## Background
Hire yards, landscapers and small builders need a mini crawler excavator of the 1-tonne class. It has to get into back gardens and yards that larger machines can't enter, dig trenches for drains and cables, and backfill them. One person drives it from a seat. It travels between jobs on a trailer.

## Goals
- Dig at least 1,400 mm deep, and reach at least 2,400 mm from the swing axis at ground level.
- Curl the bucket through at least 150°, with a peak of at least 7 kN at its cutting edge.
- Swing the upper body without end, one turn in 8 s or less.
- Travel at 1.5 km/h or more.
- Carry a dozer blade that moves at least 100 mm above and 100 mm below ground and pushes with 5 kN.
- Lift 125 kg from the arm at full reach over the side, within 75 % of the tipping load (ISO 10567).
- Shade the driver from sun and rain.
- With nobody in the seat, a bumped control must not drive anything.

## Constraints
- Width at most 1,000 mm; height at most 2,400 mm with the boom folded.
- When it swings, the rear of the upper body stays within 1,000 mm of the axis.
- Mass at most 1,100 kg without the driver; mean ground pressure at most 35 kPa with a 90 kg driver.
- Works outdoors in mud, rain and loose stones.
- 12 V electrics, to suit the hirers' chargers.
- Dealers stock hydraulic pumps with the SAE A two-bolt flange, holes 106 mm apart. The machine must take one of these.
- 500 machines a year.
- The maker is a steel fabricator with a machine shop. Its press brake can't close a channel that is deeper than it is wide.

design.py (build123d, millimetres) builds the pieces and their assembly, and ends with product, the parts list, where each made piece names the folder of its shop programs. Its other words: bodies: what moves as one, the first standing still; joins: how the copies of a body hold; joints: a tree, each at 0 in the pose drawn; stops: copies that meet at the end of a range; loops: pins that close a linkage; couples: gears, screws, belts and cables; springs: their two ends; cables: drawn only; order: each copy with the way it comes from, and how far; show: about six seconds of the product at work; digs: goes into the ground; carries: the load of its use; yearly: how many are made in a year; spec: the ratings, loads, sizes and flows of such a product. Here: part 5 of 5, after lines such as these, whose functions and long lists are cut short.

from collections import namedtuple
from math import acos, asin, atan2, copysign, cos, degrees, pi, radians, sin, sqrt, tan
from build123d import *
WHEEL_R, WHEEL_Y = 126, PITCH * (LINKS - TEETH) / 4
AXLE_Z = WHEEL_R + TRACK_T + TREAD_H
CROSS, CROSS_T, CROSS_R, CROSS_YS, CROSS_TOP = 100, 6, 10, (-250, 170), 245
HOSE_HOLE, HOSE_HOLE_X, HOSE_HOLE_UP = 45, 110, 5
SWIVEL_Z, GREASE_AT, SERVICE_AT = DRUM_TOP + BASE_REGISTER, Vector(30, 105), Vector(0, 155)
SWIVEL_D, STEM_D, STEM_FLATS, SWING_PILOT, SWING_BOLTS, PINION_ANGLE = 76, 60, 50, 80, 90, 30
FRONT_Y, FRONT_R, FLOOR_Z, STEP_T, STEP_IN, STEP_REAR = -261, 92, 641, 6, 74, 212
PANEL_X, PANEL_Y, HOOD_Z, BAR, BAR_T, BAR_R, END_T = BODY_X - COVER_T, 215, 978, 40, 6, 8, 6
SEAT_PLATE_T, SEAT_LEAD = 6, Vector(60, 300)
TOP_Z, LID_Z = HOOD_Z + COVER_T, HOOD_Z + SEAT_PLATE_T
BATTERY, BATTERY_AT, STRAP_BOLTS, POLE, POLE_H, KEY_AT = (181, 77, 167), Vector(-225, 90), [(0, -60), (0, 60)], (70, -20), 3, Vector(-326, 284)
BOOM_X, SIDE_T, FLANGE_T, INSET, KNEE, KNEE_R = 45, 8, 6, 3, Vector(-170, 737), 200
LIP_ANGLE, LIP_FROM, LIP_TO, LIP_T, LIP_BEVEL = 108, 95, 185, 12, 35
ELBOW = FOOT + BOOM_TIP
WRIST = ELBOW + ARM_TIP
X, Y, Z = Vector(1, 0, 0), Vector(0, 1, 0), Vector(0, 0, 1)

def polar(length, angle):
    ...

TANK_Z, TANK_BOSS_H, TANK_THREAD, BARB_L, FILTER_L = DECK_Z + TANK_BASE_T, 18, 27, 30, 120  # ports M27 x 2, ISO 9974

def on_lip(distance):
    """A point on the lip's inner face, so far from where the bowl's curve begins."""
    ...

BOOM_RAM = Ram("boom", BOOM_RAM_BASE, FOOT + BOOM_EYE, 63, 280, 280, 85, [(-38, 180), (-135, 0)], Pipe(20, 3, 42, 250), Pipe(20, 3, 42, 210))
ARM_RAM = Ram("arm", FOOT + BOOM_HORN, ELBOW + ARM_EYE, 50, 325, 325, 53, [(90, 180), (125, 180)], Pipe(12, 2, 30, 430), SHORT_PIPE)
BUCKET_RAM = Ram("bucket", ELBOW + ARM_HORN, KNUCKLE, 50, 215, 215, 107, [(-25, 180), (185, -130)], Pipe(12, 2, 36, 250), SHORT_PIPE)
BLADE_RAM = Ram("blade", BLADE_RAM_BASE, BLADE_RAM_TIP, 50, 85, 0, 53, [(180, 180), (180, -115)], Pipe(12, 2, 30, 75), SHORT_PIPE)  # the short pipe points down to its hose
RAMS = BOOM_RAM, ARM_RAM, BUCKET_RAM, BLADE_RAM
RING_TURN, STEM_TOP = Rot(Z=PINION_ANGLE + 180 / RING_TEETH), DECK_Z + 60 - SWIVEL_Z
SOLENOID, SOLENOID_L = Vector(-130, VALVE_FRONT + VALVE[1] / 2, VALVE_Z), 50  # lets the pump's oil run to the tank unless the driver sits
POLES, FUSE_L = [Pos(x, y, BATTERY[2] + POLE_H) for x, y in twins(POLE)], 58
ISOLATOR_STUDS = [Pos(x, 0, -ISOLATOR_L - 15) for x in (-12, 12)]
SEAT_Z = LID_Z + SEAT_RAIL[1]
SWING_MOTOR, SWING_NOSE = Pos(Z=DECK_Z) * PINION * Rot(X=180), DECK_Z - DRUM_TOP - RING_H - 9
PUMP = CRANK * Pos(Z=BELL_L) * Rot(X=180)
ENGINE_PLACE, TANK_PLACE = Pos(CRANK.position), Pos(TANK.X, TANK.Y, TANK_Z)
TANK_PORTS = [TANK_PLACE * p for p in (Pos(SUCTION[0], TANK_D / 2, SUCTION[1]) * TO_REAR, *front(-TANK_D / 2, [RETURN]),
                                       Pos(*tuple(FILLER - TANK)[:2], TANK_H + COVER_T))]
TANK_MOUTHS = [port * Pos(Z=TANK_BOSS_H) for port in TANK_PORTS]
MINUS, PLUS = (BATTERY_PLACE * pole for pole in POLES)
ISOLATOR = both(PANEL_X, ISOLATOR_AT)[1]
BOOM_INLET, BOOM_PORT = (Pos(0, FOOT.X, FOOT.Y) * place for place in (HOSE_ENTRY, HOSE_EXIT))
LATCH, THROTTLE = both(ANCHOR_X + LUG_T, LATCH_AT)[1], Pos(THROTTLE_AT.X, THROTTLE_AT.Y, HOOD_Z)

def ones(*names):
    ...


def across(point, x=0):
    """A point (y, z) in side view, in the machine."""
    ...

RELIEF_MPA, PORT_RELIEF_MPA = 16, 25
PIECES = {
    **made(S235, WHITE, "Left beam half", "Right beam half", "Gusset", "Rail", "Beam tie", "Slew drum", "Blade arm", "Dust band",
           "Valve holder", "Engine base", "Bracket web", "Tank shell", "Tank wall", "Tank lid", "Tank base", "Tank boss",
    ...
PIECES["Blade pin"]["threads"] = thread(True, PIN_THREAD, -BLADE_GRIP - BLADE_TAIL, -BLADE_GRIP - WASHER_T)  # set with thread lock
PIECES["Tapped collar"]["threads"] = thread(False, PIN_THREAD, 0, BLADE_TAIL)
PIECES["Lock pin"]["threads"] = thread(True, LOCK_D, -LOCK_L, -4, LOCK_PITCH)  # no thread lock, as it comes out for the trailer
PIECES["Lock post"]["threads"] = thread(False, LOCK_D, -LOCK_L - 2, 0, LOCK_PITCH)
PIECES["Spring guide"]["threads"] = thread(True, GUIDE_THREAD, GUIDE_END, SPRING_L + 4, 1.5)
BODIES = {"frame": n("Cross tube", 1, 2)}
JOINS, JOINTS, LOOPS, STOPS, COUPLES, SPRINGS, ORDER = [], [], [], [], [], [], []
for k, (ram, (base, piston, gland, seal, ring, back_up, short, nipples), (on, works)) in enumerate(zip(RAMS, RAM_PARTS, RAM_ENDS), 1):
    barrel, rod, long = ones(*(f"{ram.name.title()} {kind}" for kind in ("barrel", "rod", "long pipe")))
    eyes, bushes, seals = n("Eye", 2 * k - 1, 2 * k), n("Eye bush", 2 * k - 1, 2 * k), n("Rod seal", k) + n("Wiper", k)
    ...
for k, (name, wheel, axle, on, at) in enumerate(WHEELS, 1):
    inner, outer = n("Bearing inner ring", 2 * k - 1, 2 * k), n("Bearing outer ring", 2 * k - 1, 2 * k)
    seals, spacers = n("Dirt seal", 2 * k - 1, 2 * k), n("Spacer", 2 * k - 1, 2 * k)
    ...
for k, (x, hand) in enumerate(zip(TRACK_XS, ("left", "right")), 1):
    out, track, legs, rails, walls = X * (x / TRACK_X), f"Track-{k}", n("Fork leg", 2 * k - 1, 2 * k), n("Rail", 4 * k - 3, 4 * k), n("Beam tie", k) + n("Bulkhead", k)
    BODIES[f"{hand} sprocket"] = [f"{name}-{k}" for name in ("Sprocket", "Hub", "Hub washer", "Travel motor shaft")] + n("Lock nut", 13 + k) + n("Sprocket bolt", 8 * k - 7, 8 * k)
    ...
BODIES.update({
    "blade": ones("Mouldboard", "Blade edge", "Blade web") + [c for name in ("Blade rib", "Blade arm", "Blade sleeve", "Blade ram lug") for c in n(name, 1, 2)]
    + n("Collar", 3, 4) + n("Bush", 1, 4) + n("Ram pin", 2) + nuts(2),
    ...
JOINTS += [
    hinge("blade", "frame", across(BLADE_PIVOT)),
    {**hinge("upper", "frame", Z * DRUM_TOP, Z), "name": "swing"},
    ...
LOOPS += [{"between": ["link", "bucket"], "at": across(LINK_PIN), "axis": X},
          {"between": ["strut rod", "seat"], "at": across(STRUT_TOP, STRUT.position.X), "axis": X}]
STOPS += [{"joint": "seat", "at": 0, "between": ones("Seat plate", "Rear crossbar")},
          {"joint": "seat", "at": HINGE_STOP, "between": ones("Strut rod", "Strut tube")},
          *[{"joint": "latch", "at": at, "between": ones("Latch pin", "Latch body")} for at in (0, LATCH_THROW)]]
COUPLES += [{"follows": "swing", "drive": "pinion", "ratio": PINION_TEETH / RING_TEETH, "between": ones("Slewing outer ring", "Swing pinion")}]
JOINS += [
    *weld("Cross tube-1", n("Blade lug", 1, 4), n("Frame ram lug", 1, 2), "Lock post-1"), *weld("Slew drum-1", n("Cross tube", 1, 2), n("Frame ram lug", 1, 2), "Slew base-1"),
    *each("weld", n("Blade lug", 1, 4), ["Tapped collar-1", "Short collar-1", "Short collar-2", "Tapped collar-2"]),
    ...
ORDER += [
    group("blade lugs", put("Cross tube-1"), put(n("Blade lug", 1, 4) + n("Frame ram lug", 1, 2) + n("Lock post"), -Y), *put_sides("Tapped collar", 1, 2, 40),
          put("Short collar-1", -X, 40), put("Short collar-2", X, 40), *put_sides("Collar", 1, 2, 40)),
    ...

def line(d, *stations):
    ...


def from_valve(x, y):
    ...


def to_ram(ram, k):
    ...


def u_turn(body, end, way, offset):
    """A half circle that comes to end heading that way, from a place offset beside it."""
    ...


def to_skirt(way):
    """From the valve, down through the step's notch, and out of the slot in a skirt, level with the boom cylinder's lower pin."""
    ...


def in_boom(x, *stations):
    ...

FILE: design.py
def up_boom(x):
    """From the valve through the window in its holder, and into the boom's back two by two, with a loop for the boom to go down."""
    layer = 8 if abs(x) > 14 else -8
    inlet = BOOM_INLET * Pos(copysign(6.5, x), -layer, -FLANGE_T / 2)
    return (from_valve(2 * x, -110), ("upper", (1.5 * x, -72, 655), -Z), ("upper", (x, -128, 599), -Y), ("upper", (x, -162, 599), -Y),
            ("upper", (x, layer - 222, 660), Z), ("boom", inlet.position, Z / 4 - Y), *in_boom(x, ((layer - 33, 285), Z), ((10, 530), Z)))


def to_elbow(x):
    """Inside the boom to its tip. From there a free loop lets the arm stretch out."""
    return *up_boom(x), *in_boom(x, ((-10, 770), Z - Y / 4), ((-190, 870), Z - 2 * Y), ((-724, 1125), Z / 6 - Y))


def from_swivel(angle, dz):
    """From a port in the side of the swivel's body."""
    return "frame", polar(SWIVEL_D / 2, angle) + Z * (SWIVEL_Z - 64 + 1.5 * dz), polar(1, angle)


def to_starter(offset):
    """Along the deck under the engine's fan, and up behind it."""
    return [("upper", (-255 - offset, 340, 430), Y), ("upper", (-255 - offset, 610, 430), Y), ("upper", (-280 - offset, 660, 530), Z),
            ("upper", STARTER + Vector(-40 - offset, 0, offset - 15), X + Z), ("upper", STARTER + Z * offset, X)]


INLET, OUTLET = (PUMP.position + Vector(50, y) for y in (40, -40))
STARTER = ENGINE_PLACE.position + Vector(-215, 135, 55)
STUDS, EARTH = [(ISOLATOR * p).position for p in ISOLATOR_STUDS], ENGINE_PLACE.position + Vector(-25, -100, -55)
FUSES, KEY = (PLUS * Pos(0, FUSE_L, 11)).position, KEY_AT + Z * (TOP_Z - 40)
BARBS = [(mouth * Pos(Z=BARB_L + length)).position for mouth, length in zip(TANK_MOUTHS, (0, FILTER_L))]
COIL, SEAT_WIRE = SOLENOID - Z * SOLENOID_L, SEAT_LEAD + Z * HOOD_Z
SWING_PORTS = [SWING_MOTOR * Rot(Z=45) * Pos(x, 35, -135) for x in (-16, 16)]

CABLES = [
    # Tank to pump to valve and back. Suction and return are wire-helix hoses, 19 inside, that may bend on a radius of 65
    line(26, ("upper", BARBS[0], Y), *u_turn("upper", INLET, -Y, Vector(BARBS[0].X, INLET.Y, BARBS[0].Z) - INLET)),
    line(16, from_valve(85, -90), ("upper", (85, -90, 680), -Z), ("upper", (100, 15, 575), Y + X / 6), ("upper", OUTLET, Y)),
    line(26, from_valve(135, -110), ("upper", (135, -105, 675), (1, 1, -8)), ("upper", (205, -60, 570), (6, 4, -3)), ("upper", (275, -5, 560), (5, 6, 1)),
         ("upper", BARBS[1], Y)),
    # The valve's seven pairs of lines, compact braided hoses that may bend on a radius of 3.5 diameters; six pass down through the swivel
    *[line(10, from_valve(x, -55), ("upper", (x / 3, -55, FLOOR_Z - 20), -Z), ("upper", polar(20, angle) + Z * (SWIVEL_Z + STEM_TOP), -Z))
      for x, angle in zip(range(-100, 50, 25), (180, 120, 240, 60, 300, 0))],
    *[line(10, from_valve(x, -72), ("upper", port.position, -port.y_axis.direction)) for x, port in zip((112, 135), SWING_PORTS)],
    *[line(10, from_swivel(90 - 55 * way, dz), *[("frame", (way * HOSE_HOLE_X, CROSS_YS[1] + y, 200 + dz), Y) for y in (-CROSS / 2, CROSS / 2)],
           ("frame", (way * 125, WHEEL_Y - 35, AXLE_Z + 2 * dz), Y)) for way in (1, -1) for dz in (-8, 8)],
    *[line(10, from_swivel(230, dz), *[("frame", (-HOSE_HOLE_X, CROSS_YS[0] + y, 200 + dz), -Y) for y in (CROSS / 2, -CROSS / 2)], *bow, to_ram(BLADE_RAM, k))
      for k, (dz, bow) in enumerate([(8, [("blade barrel", (-95, -410, 295), (7, -6, 4))]), (-8, [])])],
    line(12, *to_skirt(1), ("upper", (122, -390, 502), (-1, -3, 0)), to_ram(BOOM_RAM, 0)),
    line(12, *to_skirt(-1), ("boom barrel", (-185, -420, 600), (-2, -4, 7)), *u_turn(*to_ram(BOOM_RAM, 1), Vector(-145, 15, 1))),
    *[line(12, *up_boom(x), *in_boom(x, ((-44, 705), Z - 2 * Y / 3), ((-135, 815), (0, -2, 3))), ("boom", BOOM_PORT.position + X * x, Z + Y), to_ram(ARM_RAM, k))
      for k, x in enumerate((7, -7))],

    line(12, *to_elbow(21), ("boom", across(ELBOW + Vector(49, -87), 40), (5, -3, -4)), ("arm", across(ELBOW + Vector(-83, -64), 116), -Y),
         ("arm", across(ELBOW + Vector(-143, -130), 82), (-2, 1, -5)), to_ram(BUCKET_RAM, 0)),
    line(12, *to_elbow(-21), ("boom", across(ELBOW + Vector(52, -104), 20), -Z), ("arm", across(ELBOW + Vector(46, -160), -55), (-3, -2, 1)),
         ("arm", across(ELBOW + Vector(-45, -121), -70), (1, -6, 1)), to_ram(BUCKET_RAM, 1)),
    # Plus through 100 A to the starter, minus through the isolator to the engine block, plus through 15 A to the key, and from it to solenoid and ignition
    line(8, ("upper", FUSES + X * 7, Y), *to_starter(0)),
    line(8, ("upper", MINUS.position + Z * 3, Y), ("upper", (-190, 210, 570), Y - X), ("upper", STUDS[0], -X)),
    line(8, ("upper", STUDS[1], X), ("upper", EARTH, Y)),
    line(4, ("upper", FUSES - X * 7, Y), ("upper", (-305, 250, 600), Y), ("upper", (KEY.X + 6, 275, 720), Z), ("upper", KEY + X * 6, Z)),
    *[line(4, ("upper", KEY + X * dx, -Z), ("upper", (KEY.X + dx, 280, 780), -Z), *to_starter(15 + dx)) for dx in (-6, 0)],
    # From the key through the seat's switch to the valve's solenoid, and back to the engine block; two hanging loops let the seat tip
    line(4, ("upper", KEY - Y * 6, -Z), ("upper", (-250, 268, 920), X), ("upper", (-20, 268, 920), X), ("upper", (30, 270, 830), X + Y),
         ("seat", SEAT_WIRE - X * 5, Z), ("seat", SEAT_LEAD - X * 5 + Z * SEAT_Z, Z)),
    line(4, ("seat", SEAT_LEAD + X * 5 + Z * SEAT_Z, -Z), ("seat", SEAT_WIRE + X * 5, -Z), ("upper", (110, 300, 830), X), ("upper", (150, 268, 920), -Y),
         ("upper", (130, 235, 850), -Z), ("upper", (95, 275, 660), -Z),
         ("upper", (10, 150, 620), -Y), ("upper", (-30, 5, 650), Z), ("upper", (-100, -35, 675), -X - Y), ("upper", COIL + X * 5, Z)),
    line(4, ("upper", COIL - X * 5, -Z), ("upper", (-108, -25, 668), X + Y), ("upper", (-45, 8, 645), -Z), ("upper", (-45, 60, 610), Y), ("upper", EARTH + X * 7, Y)),
    # The throttle's cable, to the governor
    line(5, ("upper", THROTTLE.position - Z * 50, -Z), ("upper", (-285, 400, 800), -Z), ("upper", ENGINE_PLACE.position + Vector(-205, -82, 90), -Z)),
]

IN_TRENCH = "blade", "bucket", "link", "rocker", "bucket rod", "bucket barrel", "arm", "arm rod", "arm barrel", "boom"

product = {
    "name": "Mini crawler excavator", "yearly": 500, "pieces": PIECES, "bodies": BODIES, "joins": JOINS, "joints": JOINTS, "loops": LOOPS,
    "stops": STOPS, "couples": COUPLES, "springs": SPRINGS, "cables": CABLES, "order": ORDER,
    "digs": [copy for body in IN_TRENCH for copy in BODIES[body]], "carries": [{"on": [copy], "newtons": 1000} for copy in ones("Seat", "Floor plate")],
    "spec": {"size": [None, 900, 2150], "grams": 950000, "volts": 12, "rpm": 3000, "use": "vehicle, outdoor", "mates": [["Bell housing-1", "holes 106"]],
             "work": [{"drive": f"{ram.name} cylinder", "by": "fluid", "out": ram.name, "travel": travel, "rated": round(RELIEF_MPA * pi * ram.bore**2 / 4)}
                      for ram, travel in zip(RAMS, (100, 110, 150, 35))],  # degrees that depth, reach, dumping and the blade's lift need
             "flows": [{"of": "hydraulic oil", "bar": 0.3, "in": TANK_PORTS[1].position, "out": TANK_PORTS[0].position, "bore": 15}],  # the tank only; the rest is in hoses and bought units
             "loads": [{"on": "Bucket lip-1", "newtons": 8400, "way": across(polar(1, LIP_ANGLE - 90)), "at": across(WRIST + on_lip(LIP_TO - 20))},
                       {"on": "Mouldboard-1", "newtons": 6000, "way": Y},
                       {"on": "Lifting eye-1", "newtons": 1500, "way": -Z},  # ISO 10567: under 75 % of the load that tips it at full reach over the side
                       *[{"in": f"{ram.name.title()} barrel-1", "bar": 10 * PORT_RELIEF_MPA} for ram in RAMS]]},
    "show": [{"move": {"arm cylinder": -220, "bucket cylinder": -150, "blade cylinder": 45}, "seconds": 1.3},
             {"move": {"boom cylinder": -108}, "seconds": 1},
             {"move": {"boom cylinder": -55, "arm cylinder": -60, "bucket cylinder": 0}, "seconds": 1.3},
             {"move": {"boom cylinder": -10, "pinion": 300}, "seconds": 1.3},
             {"move": {"arm cylinder": -220, "bucket cylinder": -200}, "seconds": 1.1}],
}
